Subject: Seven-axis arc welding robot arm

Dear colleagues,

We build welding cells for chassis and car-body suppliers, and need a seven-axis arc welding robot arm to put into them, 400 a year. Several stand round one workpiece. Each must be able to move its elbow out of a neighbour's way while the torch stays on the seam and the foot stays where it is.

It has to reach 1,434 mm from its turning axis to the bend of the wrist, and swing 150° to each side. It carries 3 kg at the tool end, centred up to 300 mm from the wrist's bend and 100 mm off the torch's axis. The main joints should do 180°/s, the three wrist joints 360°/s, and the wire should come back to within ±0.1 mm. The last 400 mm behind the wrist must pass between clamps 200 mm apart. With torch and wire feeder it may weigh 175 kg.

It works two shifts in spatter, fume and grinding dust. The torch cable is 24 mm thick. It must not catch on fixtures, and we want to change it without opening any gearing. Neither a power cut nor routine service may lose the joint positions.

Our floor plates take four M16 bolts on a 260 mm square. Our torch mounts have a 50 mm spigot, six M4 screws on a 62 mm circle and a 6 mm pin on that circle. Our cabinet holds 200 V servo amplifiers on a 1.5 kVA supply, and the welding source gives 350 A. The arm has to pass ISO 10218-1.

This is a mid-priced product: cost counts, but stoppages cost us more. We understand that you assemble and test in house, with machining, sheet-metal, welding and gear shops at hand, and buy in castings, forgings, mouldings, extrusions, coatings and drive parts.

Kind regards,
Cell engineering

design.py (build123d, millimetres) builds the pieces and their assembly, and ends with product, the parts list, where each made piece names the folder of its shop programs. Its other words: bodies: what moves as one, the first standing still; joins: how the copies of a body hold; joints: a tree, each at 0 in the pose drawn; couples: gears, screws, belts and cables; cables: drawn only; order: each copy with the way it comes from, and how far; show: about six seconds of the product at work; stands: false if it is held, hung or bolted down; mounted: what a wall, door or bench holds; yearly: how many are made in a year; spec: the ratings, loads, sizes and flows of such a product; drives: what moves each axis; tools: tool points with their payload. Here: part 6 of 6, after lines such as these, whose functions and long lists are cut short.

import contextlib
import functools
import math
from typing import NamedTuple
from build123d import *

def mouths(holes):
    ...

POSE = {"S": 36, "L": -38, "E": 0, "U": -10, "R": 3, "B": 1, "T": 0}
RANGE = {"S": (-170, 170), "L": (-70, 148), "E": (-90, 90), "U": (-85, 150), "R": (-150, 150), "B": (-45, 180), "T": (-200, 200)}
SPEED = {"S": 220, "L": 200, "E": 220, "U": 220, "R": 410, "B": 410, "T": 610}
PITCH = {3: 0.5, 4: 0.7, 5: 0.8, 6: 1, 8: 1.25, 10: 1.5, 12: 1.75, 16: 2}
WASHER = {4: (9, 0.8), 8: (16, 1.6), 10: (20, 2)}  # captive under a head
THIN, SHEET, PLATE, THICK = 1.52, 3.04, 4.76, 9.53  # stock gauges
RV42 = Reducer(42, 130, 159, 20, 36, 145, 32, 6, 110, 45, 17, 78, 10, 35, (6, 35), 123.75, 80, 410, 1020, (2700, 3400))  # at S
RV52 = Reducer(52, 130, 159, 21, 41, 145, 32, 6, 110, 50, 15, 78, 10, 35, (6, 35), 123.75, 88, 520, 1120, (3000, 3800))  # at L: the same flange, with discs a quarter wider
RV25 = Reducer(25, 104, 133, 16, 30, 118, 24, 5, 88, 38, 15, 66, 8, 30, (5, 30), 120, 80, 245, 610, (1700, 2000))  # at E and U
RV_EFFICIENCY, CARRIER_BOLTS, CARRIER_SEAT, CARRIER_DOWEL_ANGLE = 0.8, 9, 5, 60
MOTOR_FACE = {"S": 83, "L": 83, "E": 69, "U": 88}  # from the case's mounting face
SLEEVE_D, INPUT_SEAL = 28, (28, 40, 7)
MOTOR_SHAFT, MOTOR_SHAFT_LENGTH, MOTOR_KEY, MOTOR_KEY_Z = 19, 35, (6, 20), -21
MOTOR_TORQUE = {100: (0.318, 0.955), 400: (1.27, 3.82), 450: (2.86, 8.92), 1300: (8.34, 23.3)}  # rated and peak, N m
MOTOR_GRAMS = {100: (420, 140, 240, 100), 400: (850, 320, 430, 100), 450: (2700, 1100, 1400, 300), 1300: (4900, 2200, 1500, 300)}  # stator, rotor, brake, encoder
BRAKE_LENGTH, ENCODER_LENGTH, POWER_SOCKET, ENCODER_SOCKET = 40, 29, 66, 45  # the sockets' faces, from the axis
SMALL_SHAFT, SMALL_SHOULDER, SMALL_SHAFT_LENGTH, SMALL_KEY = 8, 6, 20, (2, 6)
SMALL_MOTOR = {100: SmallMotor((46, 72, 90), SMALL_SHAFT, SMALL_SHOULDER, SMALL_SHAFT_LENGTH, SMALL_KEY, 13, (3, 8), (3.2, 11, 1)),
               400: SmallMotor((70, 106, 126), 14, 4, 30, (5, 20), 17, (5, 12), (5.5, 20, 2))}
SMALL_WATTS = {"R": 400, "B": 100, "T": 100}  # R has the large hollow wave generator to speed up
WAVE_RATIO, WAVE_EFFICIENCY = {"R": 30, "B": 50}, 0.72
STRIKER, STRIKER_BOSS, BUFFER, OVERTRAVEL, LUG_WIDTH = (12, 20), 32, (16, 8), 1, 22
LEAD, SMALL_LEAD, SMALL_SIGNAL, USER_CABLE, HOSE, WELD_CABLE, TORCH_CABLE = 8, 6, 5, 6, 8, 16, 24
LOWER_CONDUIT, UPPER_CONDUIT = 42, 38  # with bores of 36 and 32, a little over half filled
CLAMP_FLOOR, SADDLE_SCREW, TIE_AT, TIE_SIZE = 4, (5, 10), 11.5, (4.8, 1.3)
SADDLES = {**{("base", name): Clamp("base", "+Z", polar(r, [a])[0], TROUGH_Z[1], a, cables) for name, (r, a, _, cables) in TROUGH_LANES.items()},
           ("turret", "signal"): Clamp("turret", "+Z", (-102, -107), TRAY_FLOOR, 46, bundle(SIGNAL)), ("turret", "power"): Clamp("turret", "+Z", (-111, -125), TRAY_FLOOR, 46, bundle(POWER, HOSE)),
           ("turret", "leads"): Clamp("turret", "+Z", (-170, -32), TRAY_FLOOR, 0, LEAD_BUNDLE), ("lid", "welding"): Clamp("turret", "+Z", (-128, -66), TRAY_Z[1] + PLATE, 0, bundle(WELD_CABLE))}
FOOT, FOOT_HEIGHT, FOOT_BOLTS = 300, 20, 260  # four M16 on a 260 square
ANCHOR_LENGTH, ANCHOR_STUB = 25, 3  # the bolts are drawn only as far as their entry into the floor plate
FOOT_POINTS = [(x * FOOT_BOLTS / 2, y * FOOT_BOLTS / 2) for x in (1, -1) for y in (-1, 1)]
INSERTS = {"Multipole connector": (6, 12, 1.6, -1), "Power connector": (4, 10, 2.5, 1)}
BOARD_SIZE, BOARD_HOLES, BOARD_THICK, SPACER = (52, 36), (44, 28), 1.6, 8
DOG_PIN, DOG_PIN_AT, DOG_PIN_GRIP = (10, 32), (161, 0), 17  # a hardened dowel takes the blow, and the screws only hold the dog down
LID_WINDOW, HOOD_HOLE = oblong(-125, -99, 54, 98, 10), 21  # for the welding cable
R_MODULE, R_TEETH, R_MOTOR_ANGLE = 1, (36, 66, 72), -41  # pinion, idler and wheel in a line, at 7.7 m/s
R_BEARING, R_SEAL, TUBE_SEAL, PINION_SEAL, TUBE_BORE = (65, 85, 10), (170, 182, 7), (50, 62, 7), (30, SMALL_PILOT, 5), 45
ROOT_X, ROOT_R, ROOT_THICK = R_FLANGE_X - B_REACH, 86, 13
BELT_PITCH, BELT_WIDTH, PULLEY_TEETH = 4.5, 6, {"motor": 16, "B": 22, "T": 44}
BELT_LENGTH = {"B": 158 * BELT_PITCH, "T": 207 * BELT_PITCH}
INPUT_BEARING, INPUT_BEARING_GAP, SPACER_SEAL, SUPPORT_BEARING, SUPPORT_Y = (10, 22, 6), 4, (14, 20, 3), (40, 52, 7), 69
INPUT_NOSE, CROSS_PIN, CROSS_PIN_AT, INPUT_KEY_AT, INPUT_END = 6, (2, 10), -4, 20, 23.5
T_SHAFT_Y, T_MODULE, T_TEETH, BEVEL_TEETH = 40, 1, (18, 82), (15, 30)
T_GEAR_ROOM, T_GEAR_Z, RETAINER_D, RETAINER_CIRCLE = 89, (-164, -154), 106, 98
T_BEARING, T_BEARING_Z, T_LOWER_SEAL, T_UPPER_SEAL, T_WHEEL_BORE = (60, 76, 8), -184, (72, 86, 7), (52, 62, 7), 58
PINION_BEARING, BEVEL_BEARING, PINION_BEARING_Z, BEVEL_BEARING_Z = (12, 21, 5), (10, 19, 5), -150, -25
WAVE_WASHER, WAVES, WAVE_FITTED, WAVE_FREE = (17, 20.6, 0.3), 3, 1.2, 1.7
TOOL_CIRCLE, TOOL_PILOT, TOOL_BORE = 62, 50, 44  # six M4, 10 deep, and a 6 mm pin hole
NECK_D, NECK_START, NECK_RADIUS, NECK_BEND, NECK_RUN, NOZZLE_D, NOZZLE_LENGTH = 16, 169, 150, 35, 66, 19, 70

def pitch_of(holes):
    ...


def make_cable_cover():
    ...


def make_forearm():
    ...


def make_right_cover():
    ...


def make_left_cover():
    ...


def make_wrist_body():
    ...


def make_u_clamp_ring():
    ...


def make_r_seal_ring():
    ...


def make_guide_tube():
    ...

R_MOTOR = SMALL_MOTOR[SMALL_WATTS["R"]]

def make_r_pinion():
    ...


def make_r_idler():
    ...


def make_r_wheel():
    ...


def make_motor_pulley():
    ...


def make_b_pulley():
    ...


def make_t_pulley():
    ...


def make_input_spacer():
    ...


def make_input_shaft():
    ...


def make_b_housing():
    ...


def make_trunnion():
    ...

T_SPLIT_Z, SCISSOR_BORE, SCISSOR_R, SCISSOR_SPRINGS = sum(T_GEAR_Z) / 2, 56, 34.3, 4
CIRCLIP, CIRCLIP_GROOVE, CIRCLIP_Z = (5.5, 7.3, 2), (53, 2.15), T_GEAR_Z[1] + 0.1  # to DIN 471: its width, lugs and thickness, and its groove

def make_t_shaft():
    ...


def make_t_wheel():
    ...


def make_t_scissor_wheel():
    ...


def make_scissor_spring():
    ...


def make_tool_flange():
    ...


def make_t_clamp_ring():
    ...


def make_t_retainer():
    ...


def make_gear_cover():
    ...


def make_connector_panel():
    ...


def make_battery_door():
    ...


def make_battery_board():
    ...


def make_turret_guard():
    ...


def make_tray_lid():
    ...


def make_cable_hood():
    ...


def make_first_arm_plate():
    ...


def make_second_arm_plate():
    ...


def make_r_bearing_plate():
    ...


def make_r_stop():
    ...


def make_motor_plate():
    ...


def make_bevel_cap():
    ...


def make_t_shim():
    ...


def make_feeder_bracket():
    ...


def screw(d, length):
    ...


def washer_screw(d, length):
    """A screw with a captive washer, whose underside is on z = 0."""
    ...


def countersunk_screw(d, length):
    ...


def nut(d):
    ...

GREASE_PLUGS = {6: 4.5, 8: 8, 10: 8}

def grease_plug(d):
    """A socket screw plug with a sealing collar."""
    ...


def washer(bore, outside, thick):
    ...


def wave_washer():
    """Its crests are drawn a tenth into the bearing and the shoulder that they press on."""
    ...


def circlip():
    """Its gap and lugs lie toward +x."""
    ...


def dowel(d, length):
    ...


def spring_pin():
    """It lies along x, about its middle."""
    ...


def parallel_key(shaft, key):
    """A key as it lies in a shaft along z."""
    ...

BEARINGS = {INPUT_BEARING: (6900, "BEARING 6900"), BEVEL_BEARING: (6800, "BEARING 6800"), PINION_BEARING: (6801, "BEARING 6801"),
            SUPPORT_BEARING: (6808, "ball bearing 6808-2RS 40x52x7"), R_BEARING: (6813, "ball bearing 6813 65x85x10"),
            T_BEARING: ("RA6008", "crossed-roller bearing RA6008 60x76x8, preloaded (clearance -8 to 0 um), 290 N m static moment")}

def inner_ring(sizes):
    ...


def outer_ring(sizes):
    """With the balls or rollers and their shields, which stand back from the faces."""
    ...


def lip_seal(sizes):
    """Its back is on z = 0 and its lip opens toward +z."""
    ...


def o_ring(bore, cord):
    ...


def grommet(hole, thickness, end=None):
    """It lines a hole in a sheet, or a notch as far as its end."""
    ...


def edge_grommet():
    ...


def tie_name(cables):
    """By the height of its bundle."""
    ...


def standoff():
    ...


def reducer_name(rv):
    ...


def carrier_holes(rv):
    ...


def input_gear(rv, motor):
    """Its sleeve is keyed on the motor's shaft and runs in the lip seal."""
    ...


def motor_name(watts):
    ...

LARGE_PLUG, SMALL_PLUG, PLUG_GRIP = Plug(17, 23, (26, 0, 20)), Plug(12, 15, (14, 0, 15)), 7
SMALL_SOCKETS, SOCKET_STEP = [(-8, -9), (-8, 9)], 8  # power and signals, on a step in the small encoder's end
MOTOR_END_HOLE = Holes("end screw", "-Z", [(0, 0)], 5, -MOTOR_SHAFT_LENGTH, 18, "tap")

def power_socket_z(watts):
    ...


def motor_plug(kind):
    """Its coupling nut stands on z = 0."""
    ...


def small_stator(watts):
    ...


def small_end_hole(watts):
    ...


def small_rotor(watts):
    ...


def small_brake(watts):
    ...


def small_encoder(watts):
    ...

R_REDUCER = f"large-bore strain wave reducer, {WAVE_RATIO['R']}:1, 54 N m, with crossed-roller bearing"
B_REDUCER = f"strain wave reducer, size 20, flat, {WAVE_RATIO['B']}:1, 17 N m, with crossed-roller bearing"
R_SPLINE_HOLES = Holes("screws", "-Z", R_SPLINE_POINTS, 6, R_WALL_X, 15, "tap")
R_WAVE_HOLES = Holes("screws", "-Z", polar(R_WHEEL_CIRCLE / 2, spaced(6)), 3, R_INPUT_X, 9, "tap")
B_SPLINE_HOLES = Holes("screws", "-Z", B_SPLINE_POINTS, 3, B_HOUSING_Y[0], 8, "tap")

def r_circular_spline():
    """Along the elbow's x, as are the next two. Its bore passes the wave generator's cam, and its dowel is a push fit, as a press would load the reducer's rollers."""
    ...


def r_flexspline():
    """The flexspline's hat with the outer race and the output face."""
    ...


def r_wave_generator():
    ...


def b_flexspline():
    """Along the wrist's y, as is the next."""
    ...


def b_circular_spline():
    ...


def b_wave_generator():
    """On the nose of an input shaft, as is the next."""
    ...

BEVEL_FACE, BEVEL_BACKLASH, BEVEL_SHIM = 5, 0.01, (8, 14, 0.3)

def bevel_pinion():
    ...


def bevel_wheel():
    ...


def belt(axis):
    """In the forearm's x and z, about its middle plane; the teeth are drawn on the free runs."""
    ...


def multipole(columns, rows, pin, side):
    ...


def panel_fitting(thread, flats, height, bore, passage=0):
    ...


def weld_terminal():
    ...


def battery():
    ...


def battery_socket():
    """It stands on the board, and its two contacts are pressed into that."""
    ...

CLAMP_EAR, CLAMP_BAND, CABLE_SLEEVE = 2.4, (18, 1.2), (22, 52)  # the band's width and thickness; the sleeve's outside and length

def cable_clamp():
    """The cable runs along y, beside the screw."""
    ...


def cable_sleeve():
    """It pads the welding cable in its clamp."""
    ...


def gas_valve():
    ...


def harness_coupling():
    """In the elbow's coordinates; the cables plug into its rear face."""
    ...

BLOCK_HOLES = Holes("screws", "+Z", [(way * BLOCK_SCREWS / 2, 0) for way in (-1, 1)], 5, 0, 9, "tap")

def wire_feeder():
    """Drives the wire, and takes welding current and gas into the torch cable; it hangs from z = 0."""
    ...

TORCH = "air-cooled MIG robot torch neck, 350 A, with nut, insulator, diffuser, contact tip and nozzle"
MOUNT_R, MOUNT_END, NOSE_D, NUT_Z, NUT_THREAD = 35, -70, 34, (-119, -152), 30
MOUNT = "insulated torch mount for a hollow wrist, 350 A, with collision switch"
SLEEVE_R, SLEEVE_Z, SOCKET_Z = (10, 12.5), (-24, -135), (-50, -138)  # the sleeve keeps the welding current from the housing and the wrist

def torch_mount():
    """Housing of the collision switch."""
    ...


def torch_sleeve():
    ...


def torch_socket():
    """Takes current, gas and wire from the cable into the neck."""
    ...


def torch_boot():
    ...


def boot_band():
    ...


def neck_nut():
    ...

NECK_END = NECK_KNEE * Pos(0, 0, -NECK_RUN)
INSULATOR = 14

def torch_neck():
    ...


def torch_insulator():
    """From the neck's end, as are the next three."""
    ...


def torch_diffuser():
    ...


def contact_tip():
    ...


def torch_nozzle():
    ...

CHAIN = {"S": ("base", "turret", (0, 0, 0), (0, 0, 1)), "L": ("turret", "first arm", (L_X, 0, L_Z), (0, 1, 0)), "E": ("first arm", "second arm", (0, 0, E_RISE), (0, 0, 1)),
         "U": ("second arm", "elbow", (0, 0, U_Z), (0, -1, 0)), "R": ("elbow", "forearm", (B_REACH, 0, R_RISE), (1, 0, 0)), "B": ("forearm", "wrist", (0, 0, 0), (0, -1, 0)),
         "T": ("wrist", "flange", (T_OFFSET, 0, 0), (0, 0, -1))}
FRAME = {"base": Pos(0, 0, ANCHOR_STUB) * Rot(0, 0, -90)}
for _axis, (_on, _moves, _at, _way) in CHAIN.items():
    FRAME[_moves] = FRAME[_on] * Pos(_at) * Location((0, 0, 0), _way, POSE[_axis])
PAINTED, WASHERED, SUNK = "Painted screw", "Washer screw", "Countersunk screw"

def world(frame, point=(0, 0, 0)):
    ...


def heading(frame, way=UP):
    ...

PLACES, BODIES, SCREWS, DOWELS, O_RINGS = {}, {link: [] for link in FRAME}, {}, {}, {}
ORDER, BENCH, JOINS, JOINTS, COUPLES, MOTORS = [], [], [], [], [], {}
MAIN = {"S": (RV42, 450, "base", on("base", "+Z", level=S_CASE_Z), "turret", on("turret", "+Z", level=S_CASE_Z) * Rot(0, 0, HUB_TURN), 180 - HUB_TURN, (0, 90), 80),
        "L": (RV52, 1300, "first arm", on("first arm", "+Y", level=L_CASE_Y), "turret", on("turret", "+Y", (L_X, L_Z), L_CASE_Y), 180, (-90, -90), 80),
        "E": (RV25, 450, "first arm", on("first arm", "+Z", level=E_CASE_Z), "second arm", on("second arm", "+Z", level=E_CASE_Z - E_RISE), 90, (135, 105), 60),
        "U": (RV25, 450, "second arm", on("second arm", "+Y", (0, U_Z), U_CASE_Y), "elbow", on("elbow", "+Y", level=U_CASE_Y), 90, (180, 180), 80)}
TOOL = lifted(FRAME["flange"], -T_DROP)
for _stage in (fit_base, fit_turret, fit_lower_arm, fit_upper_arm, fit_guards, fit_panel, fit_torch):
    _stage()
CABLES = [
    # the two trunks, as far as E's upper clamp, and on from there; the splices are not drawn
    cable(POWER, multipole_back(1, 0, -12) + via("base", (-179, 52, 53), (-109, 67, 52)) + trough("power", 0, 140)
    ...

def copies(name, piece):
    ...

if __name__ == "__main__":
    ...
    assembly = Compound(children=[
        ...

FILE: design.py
        *copies("U clamp ring", make_u_clamp_ring()),  # U clamp ring
        *copies("R seal ring", make_r_seal_ring()),  # R seal ring
        *copies("R seal", lip_seal(R_SEAL)),  # R seal
        *copies("R stop", make_r_stop()),  # R stop
        *copies("Forearm", make_forearm()),  # Forearm
        *copies("Wrist body", make_wrist_body()),  # Wrist body
        *copies("Upper flange seal", lip_seal(T_UPPER_SEAL)),  # Upper flange seal
        *copies("T shaft", make_t_shaft()),  # T shaft
        *copies("Bearing 6801 inner ring", inner_ring(PINION_BEARING)),  # Bearing 6801 inner ring
        *copies("Bearing 6801 outer ring", outer_ring(PINION_BEARING)),  # Bearing 6801 outer ring
        *copies("Wave washer", wave_washer()),  # Wave washer
        *copies("Small key", parallel_key(SMALL_SHAFT, SMALL_KEY)),  # Small key
        *copies("Bearing 6800 inner ring", inner_ring(BEVEL_BEARING)),  # Bearing 6800 inner ring
        *copies("Bearing 6800 outer ring", outer_ring(BEVEL_BEARING)),  # Bearing 6800 outer ring
        *copies("Bevel wheel", bevel_wheel()),  # Bevel wheel
        *copies("Bevel shim", washer(*BEVEL_SHIM)),  # Bevel shim
        *copies("End washer M3", washer(*SMALL_MOTOR[100].end_washer)),  # End washer M3
        *copies("Bevel cap", make_bevel_cap()),  # Bevel cap
        *copies("Grease plug M6", grease_plug(6)),  # Grease plug M6
        *copies("T shim", make_t_shim()),  # T shim
        *copies("T retainer", make_t_retainer()),  # T retainer
        *copies("Lower flange seal", lip_seal(T_LOWER_SEAL)),  # Lower flange seal
        *copies("Tool flange", make_tool_flange()),  # Tool flange
        *copies("Bearing RA6008 inner ring", inner_ring(T_BEARING)),  # Bearing RA6008 inner ring
        *copies("Bearing RA6008 outer ring", outer_ring(T_BEARING)),  # Bearing RA6008 outer ring
        *copies("T clamp ring", make_t_clamp_ring()),  # T clamp ring
        *copies("T wheel", make_t_wheel()),  # T wheel
        *copies("Scissor spring", make_scissor_spring()),  # Scissor spring
        *copies("T scissor wheel", make_t_scissor_wheel()),  # T scissor wheel
        *copies("Circlip", circlip()),  # Circlip
        *copies("B flexspline", b_flexspline()),  # B flexspline
        *copies("B circular spline", b_circular_spline()),  # B circular spline
        *copies("B housing", make_b_housing()),  # B housing
        *copies("Input shaft", make_input_shaft()),  # Input shaft
        *copies("Input spacer", make_input_spacer()),  # Input spacer
        *copies("Spacer seal", lip_seal(SPACER_SEAL)),  # Spacer seal
        *copies("B wave generator", b_wave_generator()),  # B wave generator
        *copies("Cross pin", spring_pin()),  # Cross pin
        *copies("Bearing 6900 inner ring", inner_ring(INPUT_BEARING)),  # Bearing 6900 inner ring
        *copies("Bearing 6900 outer ring", outer_ring(INPUT_BEARING)),  # Bearing 6900 outer ring
        *copies("Trunnion", make_trunnion()),  # Trunnion
        *copies("Bearing 6808 inner ring", inner_ring(SUPPORT_BEARING)),  # Bearing 6808 inner ring
        *copies("Bearing 6808 outer ring", outer_ring(SUPPORT_BEARING)),  # Bearing 6808 outer ring
        *copies("Bevel pinion", bevel_pinion()),  # Bevel pinion
        *copies("Motor plate", make_motor_plate()),  # Motor plate
        *copies("Stator 100 W", small_stator(100)),  # Stator 100 W
        *copies("Rotor 100 W", small_rotor(100)),  # Rotor 100 W
        *copies("Brake 100 W", small_brake(100)),  # Brake 100 W
        *copies("Encoder 100 W", small_encoder(100)),  # Encoder 100 W
        *copies("Small power plug", motor_plug(SMALL_PLUG)),  # Small power plug
        *copies("Small encoder plug", motor_plug(SMALL_PLUG)),  # Small encoder plug
        *copies("Motor pulley", make_motor_pulley()),  # Motor pulley
        *copies("B belt", belt("B")),  # B belt
        *copies("B pulley", make_b_pulley()),  # B pulley
        *copies("Right cover", make_right_cover()),  # Right cover
        *copies("T belt", belt("T")),  # T belt
        *copies("T pulley", make_t_pulley()),  # T pulley
        *copies("Left cover", make_left_cover()),  # Left cover
        *copies("Guide tube", make_guide_tube()),  # Guide tube
        *copies("O-ring 50x2", o_ring(50, 2)),  # O-ring 50x2
        *copies("R flexspline", r_flexspline()),  # R flexspline
        *copies("R circular spline", r_circular_spline()),  # R circular spline
        *copies("R wave generator", r_wave_generator()),  # R wave generator
        *copies("Bearing 6813 inner ring", inner_ring(R_BEARING)),  # Bearing 6813 inner ring
        *copies("Bearing 6813 outer ring", outer_ring(R_BEARING)),  # Bearing 6813 outer ring
        *copies("R wheel", make_r_wheel()),  # R wheel
        *copies("R bearing plate", make_r_bearing_plate()),  # R bearing plate
        *copies("R idler", make_r_idler()),  # R idler
        *copies("Pinion seal", lip_seal(PINION_SEAL)),  # Pinion seal
        *copies("Gear cover", make_gear_cover()),  # Gear cover
        *copies("Tube seal", lip_seal(TUBE_SEAL)),  # Tube seal
        *copies("Stator 400 W", small_stator(400)),  # Stator 400 W
        *copies("Rotor 400 W", small_rotor(400)),  # Rotor 400 W
        *copies("Brake 400 W", small_brake(400)),  # Brake 400 W
        *copies("Encoder 400 W", small_encoder(400)),  # Encoder 400 W
        *copies("R key", parallel_key(R_MOTOR.shaft, R_MOTOR.key)),  # R key
        *copies("R pinion", make_r_pinion()),  # R pinion
        *copies("End washer M5", washer(*R_MOTOR.end_washer)),  # End washer M5
        *copies("Feeder bracket", make_feeder_bracket()),  # Feeder bracket
        *copies("U input gear", input_gear(RV25, MOTOR_FACE["U"])),  # U input gear
        *copies("Wire feeder", wire_feeder()),  # Wire feeder
        *copies("Harness coupling", harness_coupling()),  # Harness coupling
        *copies("Cable cover", make_cable_cover()),  # Cable cover
        *copies("Gas valve", gas_valve()),  # Gas valve
        *copies("Tray lid", make_tray_lid()),  # Tray lid
        *copies("Lid grommet", grommet(LID_WINDOW, PLATE)),  # Lid grommet
        *copies("Edge grommet", edge_grommet()),  # Edge grommet
        *copies("Cable hood", make_cable_hood()),  # Cable hood
        *copies("Hood grommet", grommet((0, 0, HOOD_HOLE / 2), THIN)),  # Hood grommet
        *copies("Turret guard", make_turret_guard()),  # Turret guard
        *copies("First arm plate", make_first_arm_plate()),  # First arm plate
        *copies("Cable clamp", cable_clamp()),  # Cable clamp
        *copies("Cable sleeve", cable_sleeve()),  # Cable sleeve
        *copies("Clamp nut", nut(5)),  # Clamp nut
        *copies("Stud nut", nut(8)),  # Stud nut
        *copies("Second arm plate", make_second_arm_plate()),  # Second arm plate
        *copies("Connector panel", make_connector_panel()),  # Connector panel
        *copies("Multipole connector", multipole(*INSERTS["Multipole connector"])),  # Multipole connector
        *copies("Power connector", multipole(*INSERTS["Power connector"])),  # Power connector
        *copies("User socket", panel_fitting(20, 24, 18, 14)),  # User socket
        *copies("Air inlet", panel_fitting(20, 24, 14, 15, 8)),  # Air inlet
        *copies("Grease port", panel_fitting(12, 15, 10, 5)),  # Grease port
        *copies("Welding terminal", weld_terminal()),  # Welding terminal
        *copies("Battery door", make_battery_door()),  # Battery door
        *copies("Standoff", standoff()),  # Standoff
        *copies("Battery board", make_battery_board()),  # Battery board
        *copies("Battery socket", battery_socket()),  # Battery socket
        *copies("Battery", battery()),  # Battery
        *copies("Torch mount", torch_mount()),  # Torch mount
        *copies("Torch sleeve", torch_sleeve()),  # Torch sleeve
        *copies("Torch socket", torch_socket()),  # Torch socket
        *copies("Torch boot", torch_boot()),  # Torch boot
        *copies("Boot band", boot_band()),  # Boot band
        *copies("Torch neck", torch_neck()),  # Torch neck
        *copies("Neck nut", neck_nut()),  # Neck nut
        *copies("Torch insulator", torch_insulator()),  # Torch insulator
        *copies("Gas diffuser", torch_diffuser()),  # Gas diffuser
        *copies("Contact tip", contact_tip()),  # Contact tip
        *copies("Gas nozzle", torch_nozzle()),  # Gas nozzle
        *copies("Dowel 4x16", dowel(4, 16)),  # Dowel 4x16
        *copies("Dowel 5x30", dowel(5, 30)),  # Dowel 5x30
        *copies("Dowel 6x10", dowel(6, 10)),  # Dowel 6x10
        *copies("Dowel 6x16", dowel(6, 16)),  # Dowel 6x16
        *copies("Dowel 6x35", dowel(6, 35)),  # Dowel 6x35
        *copies("Dowel 10x32", dowel(10, 32)),  # Dowel 10x32
        *copies("Dowel 10x40", dowel(10, 40)),  # Dowel 10x40
        *copies("Screw M3x5", screw(3, 5)),  # Screw M3x5
        *copies("Screw M3x8", screw(3, 8)),  # Screw M3x8
        *copies("Screw M3x16", screw(3, 16)),  # Screw M3x16
        *copies("Screw M3x20", screw(3, 20)),  # Screw M3x20
        *copies("Painted screw M4x6", screw(4, 6)),  # Painted screw M4x6
        *copies("Painted screw M4x8", screw(4, 8)),  # Painted screw M4x8
        *copies("Screw M4x10", screw(4, 10)),  # Screw M4x10
        *copies("Painted screw M4x12", screw(4, 12)),  # Painted screw M4x12
        *copies("Screw M4x12", screw(4, 12)),  # Screw M4x12
        *copies("Washer screw M4x12", washer_screw(4, 12)),  # Washer screw M4x12
        *copies("Screw M4x16", screw(4, 16)),  # Screw M4x16
        *copies("Painted screw M4x20", screw(4, 20)),  # Painted screw M4x20
        *copies("Screw M4x20", screw(4, 20)),  # Screw M4x20
        *copies("Screw M4x25", screw(4, 25)),  # Screw M4x25
        *copies("Countersunk screw M5x10", countersunk_screw(5, 10)),  # Countersunk screw M5x10
        *copies("Painted screw M5x12", screw(5, 12)),  # Painted screw M5x12
        *copies("Screw M5x12", screw(5, 12)),  # Screw M5x12
        *copies("Painted screw M5x30", screw(5, 30)),  # Painted screw M5x30
        *copies("Painted screw M5x35", screw(5, 35)),  # Painted screw M5x35
        *copies("Screw M5x40", screw(5, 40)),  # Screw M5x40
        *copies("Screw M5x50", screw(5, 50)),  # Screw M5x50
        *copies("Painted screw M5x55", screw(5, 55)),  # Painted screw M5x55
        *copies("Screw M5x60", screw(5, 60)),  # Screw M5x60
        *copies("Screw M5x80", screw(5, 80)),  # Screw M5x80
        *copies("Painted screw M6x12", screw(6, 12)),  # Painted screw M6x12
        *copies("Screw M6x25", screw(6, 25)),  # Screw M6x25
        *copies("Screw M6x30", screw(6, 30)),  # Screw M6x30
        *copies("Screw M6x35", screw(6, 35)),  # Screw M6x35
        *copies("Painted screw M6x65", screw(6, 65)),  # Painted screw M6x65
        *copies("Painted screw M8x12", screw(8, 12)),  # Painted screw M8x12
        *copies("Earth screw M8x16", washer_screw(8, 16)),  # Earth screw M8x16
        *copies("Screw M8x25", screw(8, 25)),  # Screw M8x25
        *copies("Washer screw M8x30", washer_screw(8, 30)),  # Washer screw M8x30
        *copies("Washer screw M10x35", washer_screw(10, 35)),  # Washer screw M10x35
        *copies("Painted screw M12x20", screw(12, 20)),  # Painted screw M12x20
    ])

# ================================================================ the product
BLUE, BLACK, STEEL = "#4a8ad6 paint", "black paint", "steel"

CASTING, GEAR_STEEL, SHEET_STEEL, BAR = "aluminium A356", "case-hardening steel 16MnCr5", "steel DC01", "aluminium 6061-T6"
MADE = {
    ("cast iron", BLUE): ["Base"],
    (CASTING, BLUE): ["Turret", "First arm", "Second arm", "Elbow housing", "Cable cover", "Forearm", "Right cover", "Left cover", "Wrist body"],
    ("steel C45", BLUE): ["L clamp ring", "U clamp ring", "S dog"],
    ("steel C45", "blackened steel"): ["S hub", "Input shaft", "Trunnion", "Tool flange", "T clamp ring"],
    (GEAR_STEEL, STEEL): ["R pinion", "R idler", "R wheel", "T shaft", "T wheel", "T scissor wheel", "Input spacer"],
    ("spring steel", STEEL): ["Scissor spring"],
    (BAR, BLUE): ["R seal ring", "Gear cover", "Bevel cap"],
    (BAR, "aluminium"): ["E hub", "Guide tube", "Motor pulley", "B pulley", "T pulley", "B housing"],
    (BAR, BLACK): ["T retainer"],
    ("mild steel S235", BLUE): ["Connector panel", "R stop", "Tray lid", "Feeder bracket"],
    ("mild steel S235", "zinc steel"): ["Motor plate"],
    ("structural steel S355", "zinc steel"): ["R bearing plate"],
    ("structural steel S355", BLUE): ["Battery door", "Turret guard", "First arm plate", "Second arm plate"],
    (SHEET_STEEL, BLUE): ["Cable hood", "T shim"],
    ("FR4", "green plastic"): ["Battery board"],
}


def bought(name, finish=None, grams=None, threads=None, **more):
    return {key: value for key, value in {"bought": name, "finish": finish, "grams": grams, "threads": threads, **more}.items() if value}


def thread(male, d, pitch, start, end):
    return {"male": male, "d": d, "pitch": pitch, "from": list(start), "to": list(end)}


def threads_of(holes):
    return [thread(False, holes.d, pitch_of(holes), world(place), world(place, (0, 0, -holes.depth))) for place in mouths(holes)]


def stud(d, length, pitch=0):
    return [thread(True, d, pitch or PITCH[d], (0, 0, 0), (0, 0, -length))]


def socket_thread(face, z):
    return [thread(True, LARGE_PLUG.thread, 1, (face, 0, z), (face + PLUG_GRIP, 0, z))]


def fastener(d, length, kind):
    if kind in ("Screw", PAINTED, SUNK):
        return bought(f"{'ISO10642' if kind == SUNK else 'ISO4762'} M{d}x{length}", BLUE if kind == PAINTED else "blackened steel")
    name, finish = ("conical spring washer", "blackened steel") if kind == WASHERED else ("serrated contact washer, for the earth lead", "zinc steel")
    return bought(f"socket head screw M{d}x{length} with captive {name}", finish, threads=stud(d, length - WASHER[d][1]), material=STEEL)


def seal(sizes):
    return bought("radial shaft seal {}x{}x{}".format(*sizes), "black rubber", material="rubber NBR")


def plug_nut(kind):
    return [thread(False, kind.thread, 1, (0, 0, 0), (0, 0, PLUG_GRIP + 1))]


def small_socket_threads(watts):
    z = SMALL_MOTOR[watts].stack[2] - SOCKET_STEP
    return [thread(True, SMALL_PLUG.thread, 1, (*point, z), (*point, z + PLUG_GRIP)) for point in SMALL_SOCKETS]


PIECES = {name: {"folder": name.lower().replace(" ", "_"), "material": material, "finish": finish} for (material, finish), names in MADE.items() for name in names}
PIECES |= {name: fastener(*sizes) for name, sizes in SCREWS.items()}
PIECES |= {name: bought("ORING {}x{}".format(*sizes), "black rubber") for name, sizes in O_RINGS.items()}
PIECES |= {name: bought("hardened dowel ISO 8734 {}x{}".format(*sizes), STEEL, material=STEEL) if sizes == DOG_PIN else bought("ISO2338 {}x{}".format(*sizes)) for name, sizes in DOWELS.items()}
PIECES |= {f"Conduit {half} {d}": bought(f"{sold} of a two-bolt conduit clamp, {d} mm, with bell mouths and a rib that holds the corrugation", BLACK, material="aluminium")
           for half, sold in (("clamp", "cradle"), ("cap", "cap")) for d in (LOWER_CONDUIT, UPPER_CONDUIT)}
PIECES |= {tie_name(clamp.holds): bought(f"cable tie {TIE_SIZE[0]} x 120, 220 N", "black plastic", material="PA6") for clamp in SADDLES.values()}
PIECES |= {f"End washer M{motor.end_screw[0]}": bought("shaft end washer {}x{}x{}".format(*motor.end_washer), STEEL, material=STEEL) for motor in SMALL_MOTOR.values()}
PIECES |= {f"Bearing {number} {part} ring": bought(name, STEEL) for number, name in BEARINGS.values() for part in ("inner", "outer")}
PIECES |= {f"Grease plug M{d}": bought(f"sealing screw plug DIN 908 M{d}", BLUE, threads=stud(d, length), material=STEEL) for d, length in GREASE_PLUGS.items()}
for _rv in (RV42, RV52, RV25):
    PIECES |= {f"Reducer {_rv.size} case": bought(reducer_name(_rv), BLUE, _rv.grams[0], material=STEEL),
               f"Reducer {_rv.size} carrier": bought(reducer_name(_rv), STEEL, _rv.grams[1], threads_of(carrier_holes(_rv)), material=STEEL)}
PIECES |= {f"{axis} input gear": bought(reducer_name(rv), STEEL, material=STEEL) for axis, (rv, *_) in MAIN.items()}
for _watts, _grams in MOTOR_GRAMS.items():
    _name, _large = motor_name(_watts), _watts not in SMALL_MOTOR
    _end = MOTOR_END_HOLE if _large else small_end_hole(_watts)
    PIECES |= {f"Stator {_watts} W": bought(_name, BLACK, _grams[0], _large and socket_thread(POWER_SOCKET, power_socket_z(_watts)), material="aluminium"),
               f"Rotor {_watts} W": bought(_name, STEEL, _grams[1], threads_of(_end), material=STEEL), f"Brake {_watts} W": bought(_name, BLACK, _grams[2], material=STEEL),
               f"Encoder {_watts} W": bought(_name, BLACK, _grams[3], socket_thread(ENCODER_SOCKET, 15) if _large else small_socket_threads(_watts), material="aluminium")}
PIECES |= {
    "Anchor bolt": bought("hexagon head anchor bolt M16", "blackened steel", threads=stud(16, ANCHOR_LENGTH), material=STEEL),
    "Anchor washer": bought("ISO7089 M16", "brass"), "Clamp nut": bought("ISO4032 M5", "zinc steel"), "Stud nut": bought("ISO4032 M8", "zinc steel"), "Flush plug": bought("ISO4026 M8x8", BLUE),
    "Wave washer": bought("wave spring washer {}x{}x{}, ".format(*WAVE_WASHER) + f"{WAVE_FREE} free, 30 N at {WAVE_FITTED}", "blackened steel", material="spring steel", flexible=True),
    "Circlip": bought(f"circlip DIN 471 {SCISSOR_BORE}x{CIRCLIP[2]}", "blackened steel", material="spring steel", flexible=True),
    "Cross pin": bought("coiled spring pin ISO 8750 {}x{}".format(*CROSS_PIN), "blackened steel", material=STEEL),
    "Cable saddle": bought("screw-down saddle for two cable ties, for strain relief", "black plastic", material="PA6"),
    "Bevel shim": bought("shim ring DIN 988 {}x{}x{}, chosen at assembly".format(*BEVEL_SHIM), STEEL, material=STEEL), "Standoff": bought(f"STANDOFF M3x{SPACER + 2}"),
    **{name: bought("parallel key DIN 6885 A {0}x{0}x{1}".format(*key), STEEL, material=STEEL) for name, key in (("Motor key", MOTOR_KEY), ("R key", R_MOTOR.key), ("Small key", SMALL_KEY))},
    **{name: bought(sold, "black rubber", material="rubber EPDM") for name, sold in (
        ("Hood grommet", "round cable grommet"), ("Lid grommet", "oval cable grommet"), ("Edge grommet", "edge grommet strip"), ("Hose grommet", "slot grommet for a 6 mm hose"),
        ("Harness grommet", "split oval cable grommet for a thick wall"), ("Cable sleeve", f"slit cable protection sleeve, {WELD_CABLE} x {CABLE_SLEEVE[0]}"))},
    "Stop buffer": bought("polyurethane rubber buffer {}x{} with M6 stud".format(*BUFFER), "black rubber", 6, stud(6, 8)),
    "Input seal": seal(INPUT_SEAL), "R seal": seal(R_SEAL), "Tube seal": seal(TUBE_SEAL), "Upper flange seal": seal(T_UPPER_SEAL), "Lower flange seal": seal(T_LOWER_SEAL),
    "Spacer seal": seal(SPACER_SEAL), "Pinion seal": seal(PINION_SEAL),
    "Small power plug": bought("keyed circular plug M12, angled, 4 power and 2 brake contacts, 12 A", BLACK, 20, plug_nut(SMALL_PLUG)),
    "Small encoder plug": bought("keyed circular plug M12, angled, 8 signal contacts", BLACK, 18, plug_nut(SMALL_PLUG)),
    "Power plug": bought("keyed circular plug M17, angled, 4 power and 2 brake contacts, 20 A", BLACK, 60, plug_nut(LARGE_PLUG)),
    "Encoder plug": bought("keyed circular plug M17, angled, 9 signal contacts", BLACK, 50, plug_nut(LARGE_PLUG)),
    "R flexspline": bought(R_REDUCER, BLUE, 2700, material=STEEL), "R circular spline": bought(R_REDUCER, STEEL, 1700, threads_of(R_SPLINE_HOLES), material=STEEL),
    "R wave generator": bought(R_REDUCER, STEEL, 1000, threads_of(R_WAVE_HOLES), material=STEEL),
    "B flexspline": bought(B_REDUCER, STEEL, 270, material=STEEL), "B circular spline": bought(B_REDUCER, STEEL, 160, threads_of(B_SPLINE_HOLES), material=STEEL),
    "B wave generator": bought(B_REDUCER, STEEL, 90, material=STEEL),
    "Bevel pinion": bought(f"bevel pinion of a lapped, matched pair, module {T_MODULE}, {BEVEL_TEETH[0]} teeth, hardened, with cross hole", STEEL, material=STEEL),
    "Bevel wheel": bought(f"bevel gear of a lapped, matched pair, module {T_MODULE}, {BEVEL_TEETH[1]} teeth, hardened", STEEL, material=STEEL),
    **{f"{axis} belt": bought(f"toothed belt S4.5M, {BELT_WIDTH} wide, {math.ceil(length)} long", "black rubber", material="rubber CR") for axis, length in BELT_LENGTH.items()},
    "Multipole connector": bought("rectangular panel connector for signals, size 16 B, 72 contacts, 10 A, coding pins on the left", "grey paint", 260),
    "Power connector": bought("rectangular panel connector for power, size 16 B, 40 contacts and earth, 16 A 500 V, coding pins on the right", "grey paint", 260),
    "User socket": bought("keyed circular panel socket M20, 16 contacts", "zinc steel", 50, stud(20, 10, 1.5)),
    "Air inlet": bought("bulkhead fitting M20, Rc 3/8 port to 8 mm hose, 5 bar", "nickel", 40, stud(20, 10, 1.5)),
    "Grease port": bought("bulkhead fitting M12 for 6 mm hose, with screw plug", "nickel", 18, stud(12, 10, 1)),
    "Hose fitting": bought("push-in fitting M10 for 6 mm hose", "nickel", 12, stud(10, 10)),
    "Welding terminal": bought("insulated feed-through terminal, 350 A", "black plastic", 180),
    "Battery socket": bought("keyed board socket, 2 press-fit contacts", "white plastic", material="PA6"),
    "Battery": bought("lithium thionyl chloride battery pack, 3.6 V 5 Ah, primary, with PTC protection, in a holder with lead and plug", "black plastic", 55),
    "Cable clamp": bought(f"cable clamp DIN 3016, {CABLE_SLEEVE[0]} mm", "zinc steel", material=STEEL),
    "Harness coupling": bought("keyed multipole connector coupling, 72 contacts, 16 A, and one air passage, with cord grips", "black plastic", 140),
    "Gas valve": bought("shielding gas solenoid valve, 24 V 5 W", BLACK, 520),
    "Wire feeder": bought("compact wire feeder, 24 V 60 W, with insulated power block, 350 A", BLACK, 1300, threads_of(BLOCK_HOLES)),
    "Torch mount": bought(MOUNT, BLACK, 560, [thread(True, NUT_THREAD, 1.5, (0, 0, NUT_Z[0]), (0, 0, SLEEVE_Z[1]))], material="aluminium"),
    "Torch sleeve": bought(MOUNT, "black plastic", 30, material="PBT-GF30"), "Torch socket": bought(MOUNT, "brass", 160, material="brass C360"),
    "Torch boot": bought("torch mount boot, spatter-proof rubber", "black rubber", material="rubber CR"),
    "Boot band": bought("worm drive band clamp 60-80", "stainless steel", material="stainless steel 304"),
    "Torch neck": bought(TORCH, "#4a4468 paint", 330, material="copper"),
    "Neck nut": bought(TORCH, "black plastic", 40, [thread(False, NUT_THREAD, 1.5, (0, 0, NUT_Z[0] - 1), (0, 0, -138))]),
    "Torch insulator": bought(TORCH, "brass", 25), "Gas diffuser": bought(TORCH, "brass", 15), "Contact tip": bought(TORCH, "copper", 12), "Gas nozzle": bought(TORCH, "nickel", 65),
}

# Torque at each joint: the motor's, through the gearing and its efficiency, or the reducer's own rating if that is less.
GEARING = {**{axis: (watts, rv.ratio * RV_EFFICIENCY, (rv.rated, rv.peak)) for axis, (rv, watts, *_) in MAIN.items()},
           "R": (SMALL_WATTS["R"], WAVE_RATIO["R"] * WAVE_EFFICIENCY * R_TEETH[2] / R_TEETH[0], (54, 100)),
           "B": (SMALL_WATTS["B"], WAVE_RATIO["B"] * WAVE_EFFICIENCY * PULLEY_TEETH["B"] / PULLEY_TEETH["motor"], (17, 39)),
           "T": (SMALL_WATTS["T"], 0.88 * T_TEETH[1] / T_TEETH[0] * BEVEL_TEETH[1] / BEVEL_TEETH[0] * PULLEY_TEETH["T"] / PULLEY_TEETH["motor"], (12, 12))}  # at T the amplifier limits it, to spare the small keys
DRIVES = [{"joint": axis, "by": MOTORS[axis], "speed": SPEED[axis], "brake": True, **({"with": "B"} if axis == "T" else {}),
           **{word: round(min(torque * gain, limit), 1) for word, torque, limit in zip(("rated", "peak"), MOTOR_TORQUE[watts], limits)}} for axis, (watts, gain, limits) in GEARING.items()]

product = {
    "name": "Seven-axis arc welding robot",
    "yearly": 400,
    "pieces": PIECES,
    "bodies": BODIES,
    # Screws are set with thread locker, and plugs and fittings with thread sealant
    # Both forearm covers, the gear cover, the seal ring, the E hub, the bevel cap, the T shim and the T retainer are bedded in liquid gasket, which is not drawn
    "joins": JOINS,
    "joints": [{"name": axis, "type": "hinge", "on": fixed, "moves": moving, "at": world(FRAME[moving], (ROOT_X, 0, 0) if axis == "R" else (0, 0, T_GEAR_Z[0] * (axis == "T"))),
                "axis": heading(FRAME[moving], way), "range": [end - POSE[axis] for end in RANGE[axis]]} for axis, (fixed, moving, _, way) in CHAIN.items()] + JOINTS,
    "couples": COUPLES,  # inside the bought reducers only the overall ratio is given
    "drives": DRIVES,
    "tools": [{"on": "Tool flange-1", "at": world(TOOL), "payload_kg": 3}],
    # Supply and drivers: the controller stands in its own cabinet, with the fuses and the stop circuit, and its two cables plug into the base.
    # 200 V three-phase servo amplifiers, power connector (24 contacts): L is limited to its reducer's peak, 19 A, on two contacts a phase; S, E and U 11 A; R 8.5 A; B and T 2.9 A; each by its power lead.
    # Protective earth: the earth screw on the foot for the base, and a core in each power lead for the motor and the link that it is screwed to.
    # 24 V 3 A brake supply, power connector (14 contacts): a relay output and a pair in the power lead for each of the seven brakes; the stop button drops the amplifiers' contactor and the brakes.
    # 5 V 1.5 A encoder supply and serial lines, multipole connector, which has another insert and coding: each encoder by its own lead; 3.6 V from the fused battery board, with a diode behind each pack's socket, keeps their turn counts.
    # 24 V 4 A from the welding source, user socket: the wire feeder's driver, the gas valve's output, and the collision switch's input, whose pair runs in the torch cable.
    # Welding source, 350 A at 36 V: terminal, welding cable, wire feeder, torch cable; the current returns through the work, as the feeder's block and the mount's sleeve insulate it from the arm.
    # Shielding gas: upper air inlet, hose, valve, wire feeder, torch cable, torch. The lower inlet's air line ends at the harness coupling.
    # The wire's own conduit, from the drum to the feeder's inlet, belongs to the cell and is left out
    "cables": CABLES,
    "order": ORDER,
    "show": [{"move": dict(zip(CHAIN, angles)), "seconds": seconds, "steady": welding} for angles, seconds, welding in (
        ((-70, 50, 0, 40, 0, -20, 40), 1.0, False), ((-70, 55, 0, -8, 0, 25, 40), 0.7, False), ((-36, 60, 0, -2, -12, 20, -40), 1.2, True),
        ((-60, 58, 50, 0, 40, 45, 170), 1.0, False), ((-20, 58, -45, 0, -45, 45, -60), 1.3, True), ((0, 0, 0, 0, 0, 0, 0), 1.0, False))],
    "stands": False,
    "mounted": ["Base-1", *(f"Anchor bolt-{k + 1}" for k in range(len(FOOT_POINTS)))],
    "spec": {"grams": 153000, "volts": 200, "watts": 1500, "mates": [["Base-1", f"holes {FOOT_BOLTS}"], ["Tool flange-1", f"PCD {TOOL_CIRCLE}"]],
             "flows": [{"of": "shielding gas", "bar": 0.2, "in": world(TOOL, (0, 0, -56)), "out": world(TOOL * NECK_END, (5.5, 0, 4 - INSULATOR - NOZZLE_LENGTH)), "bore": 1.5}]},
}
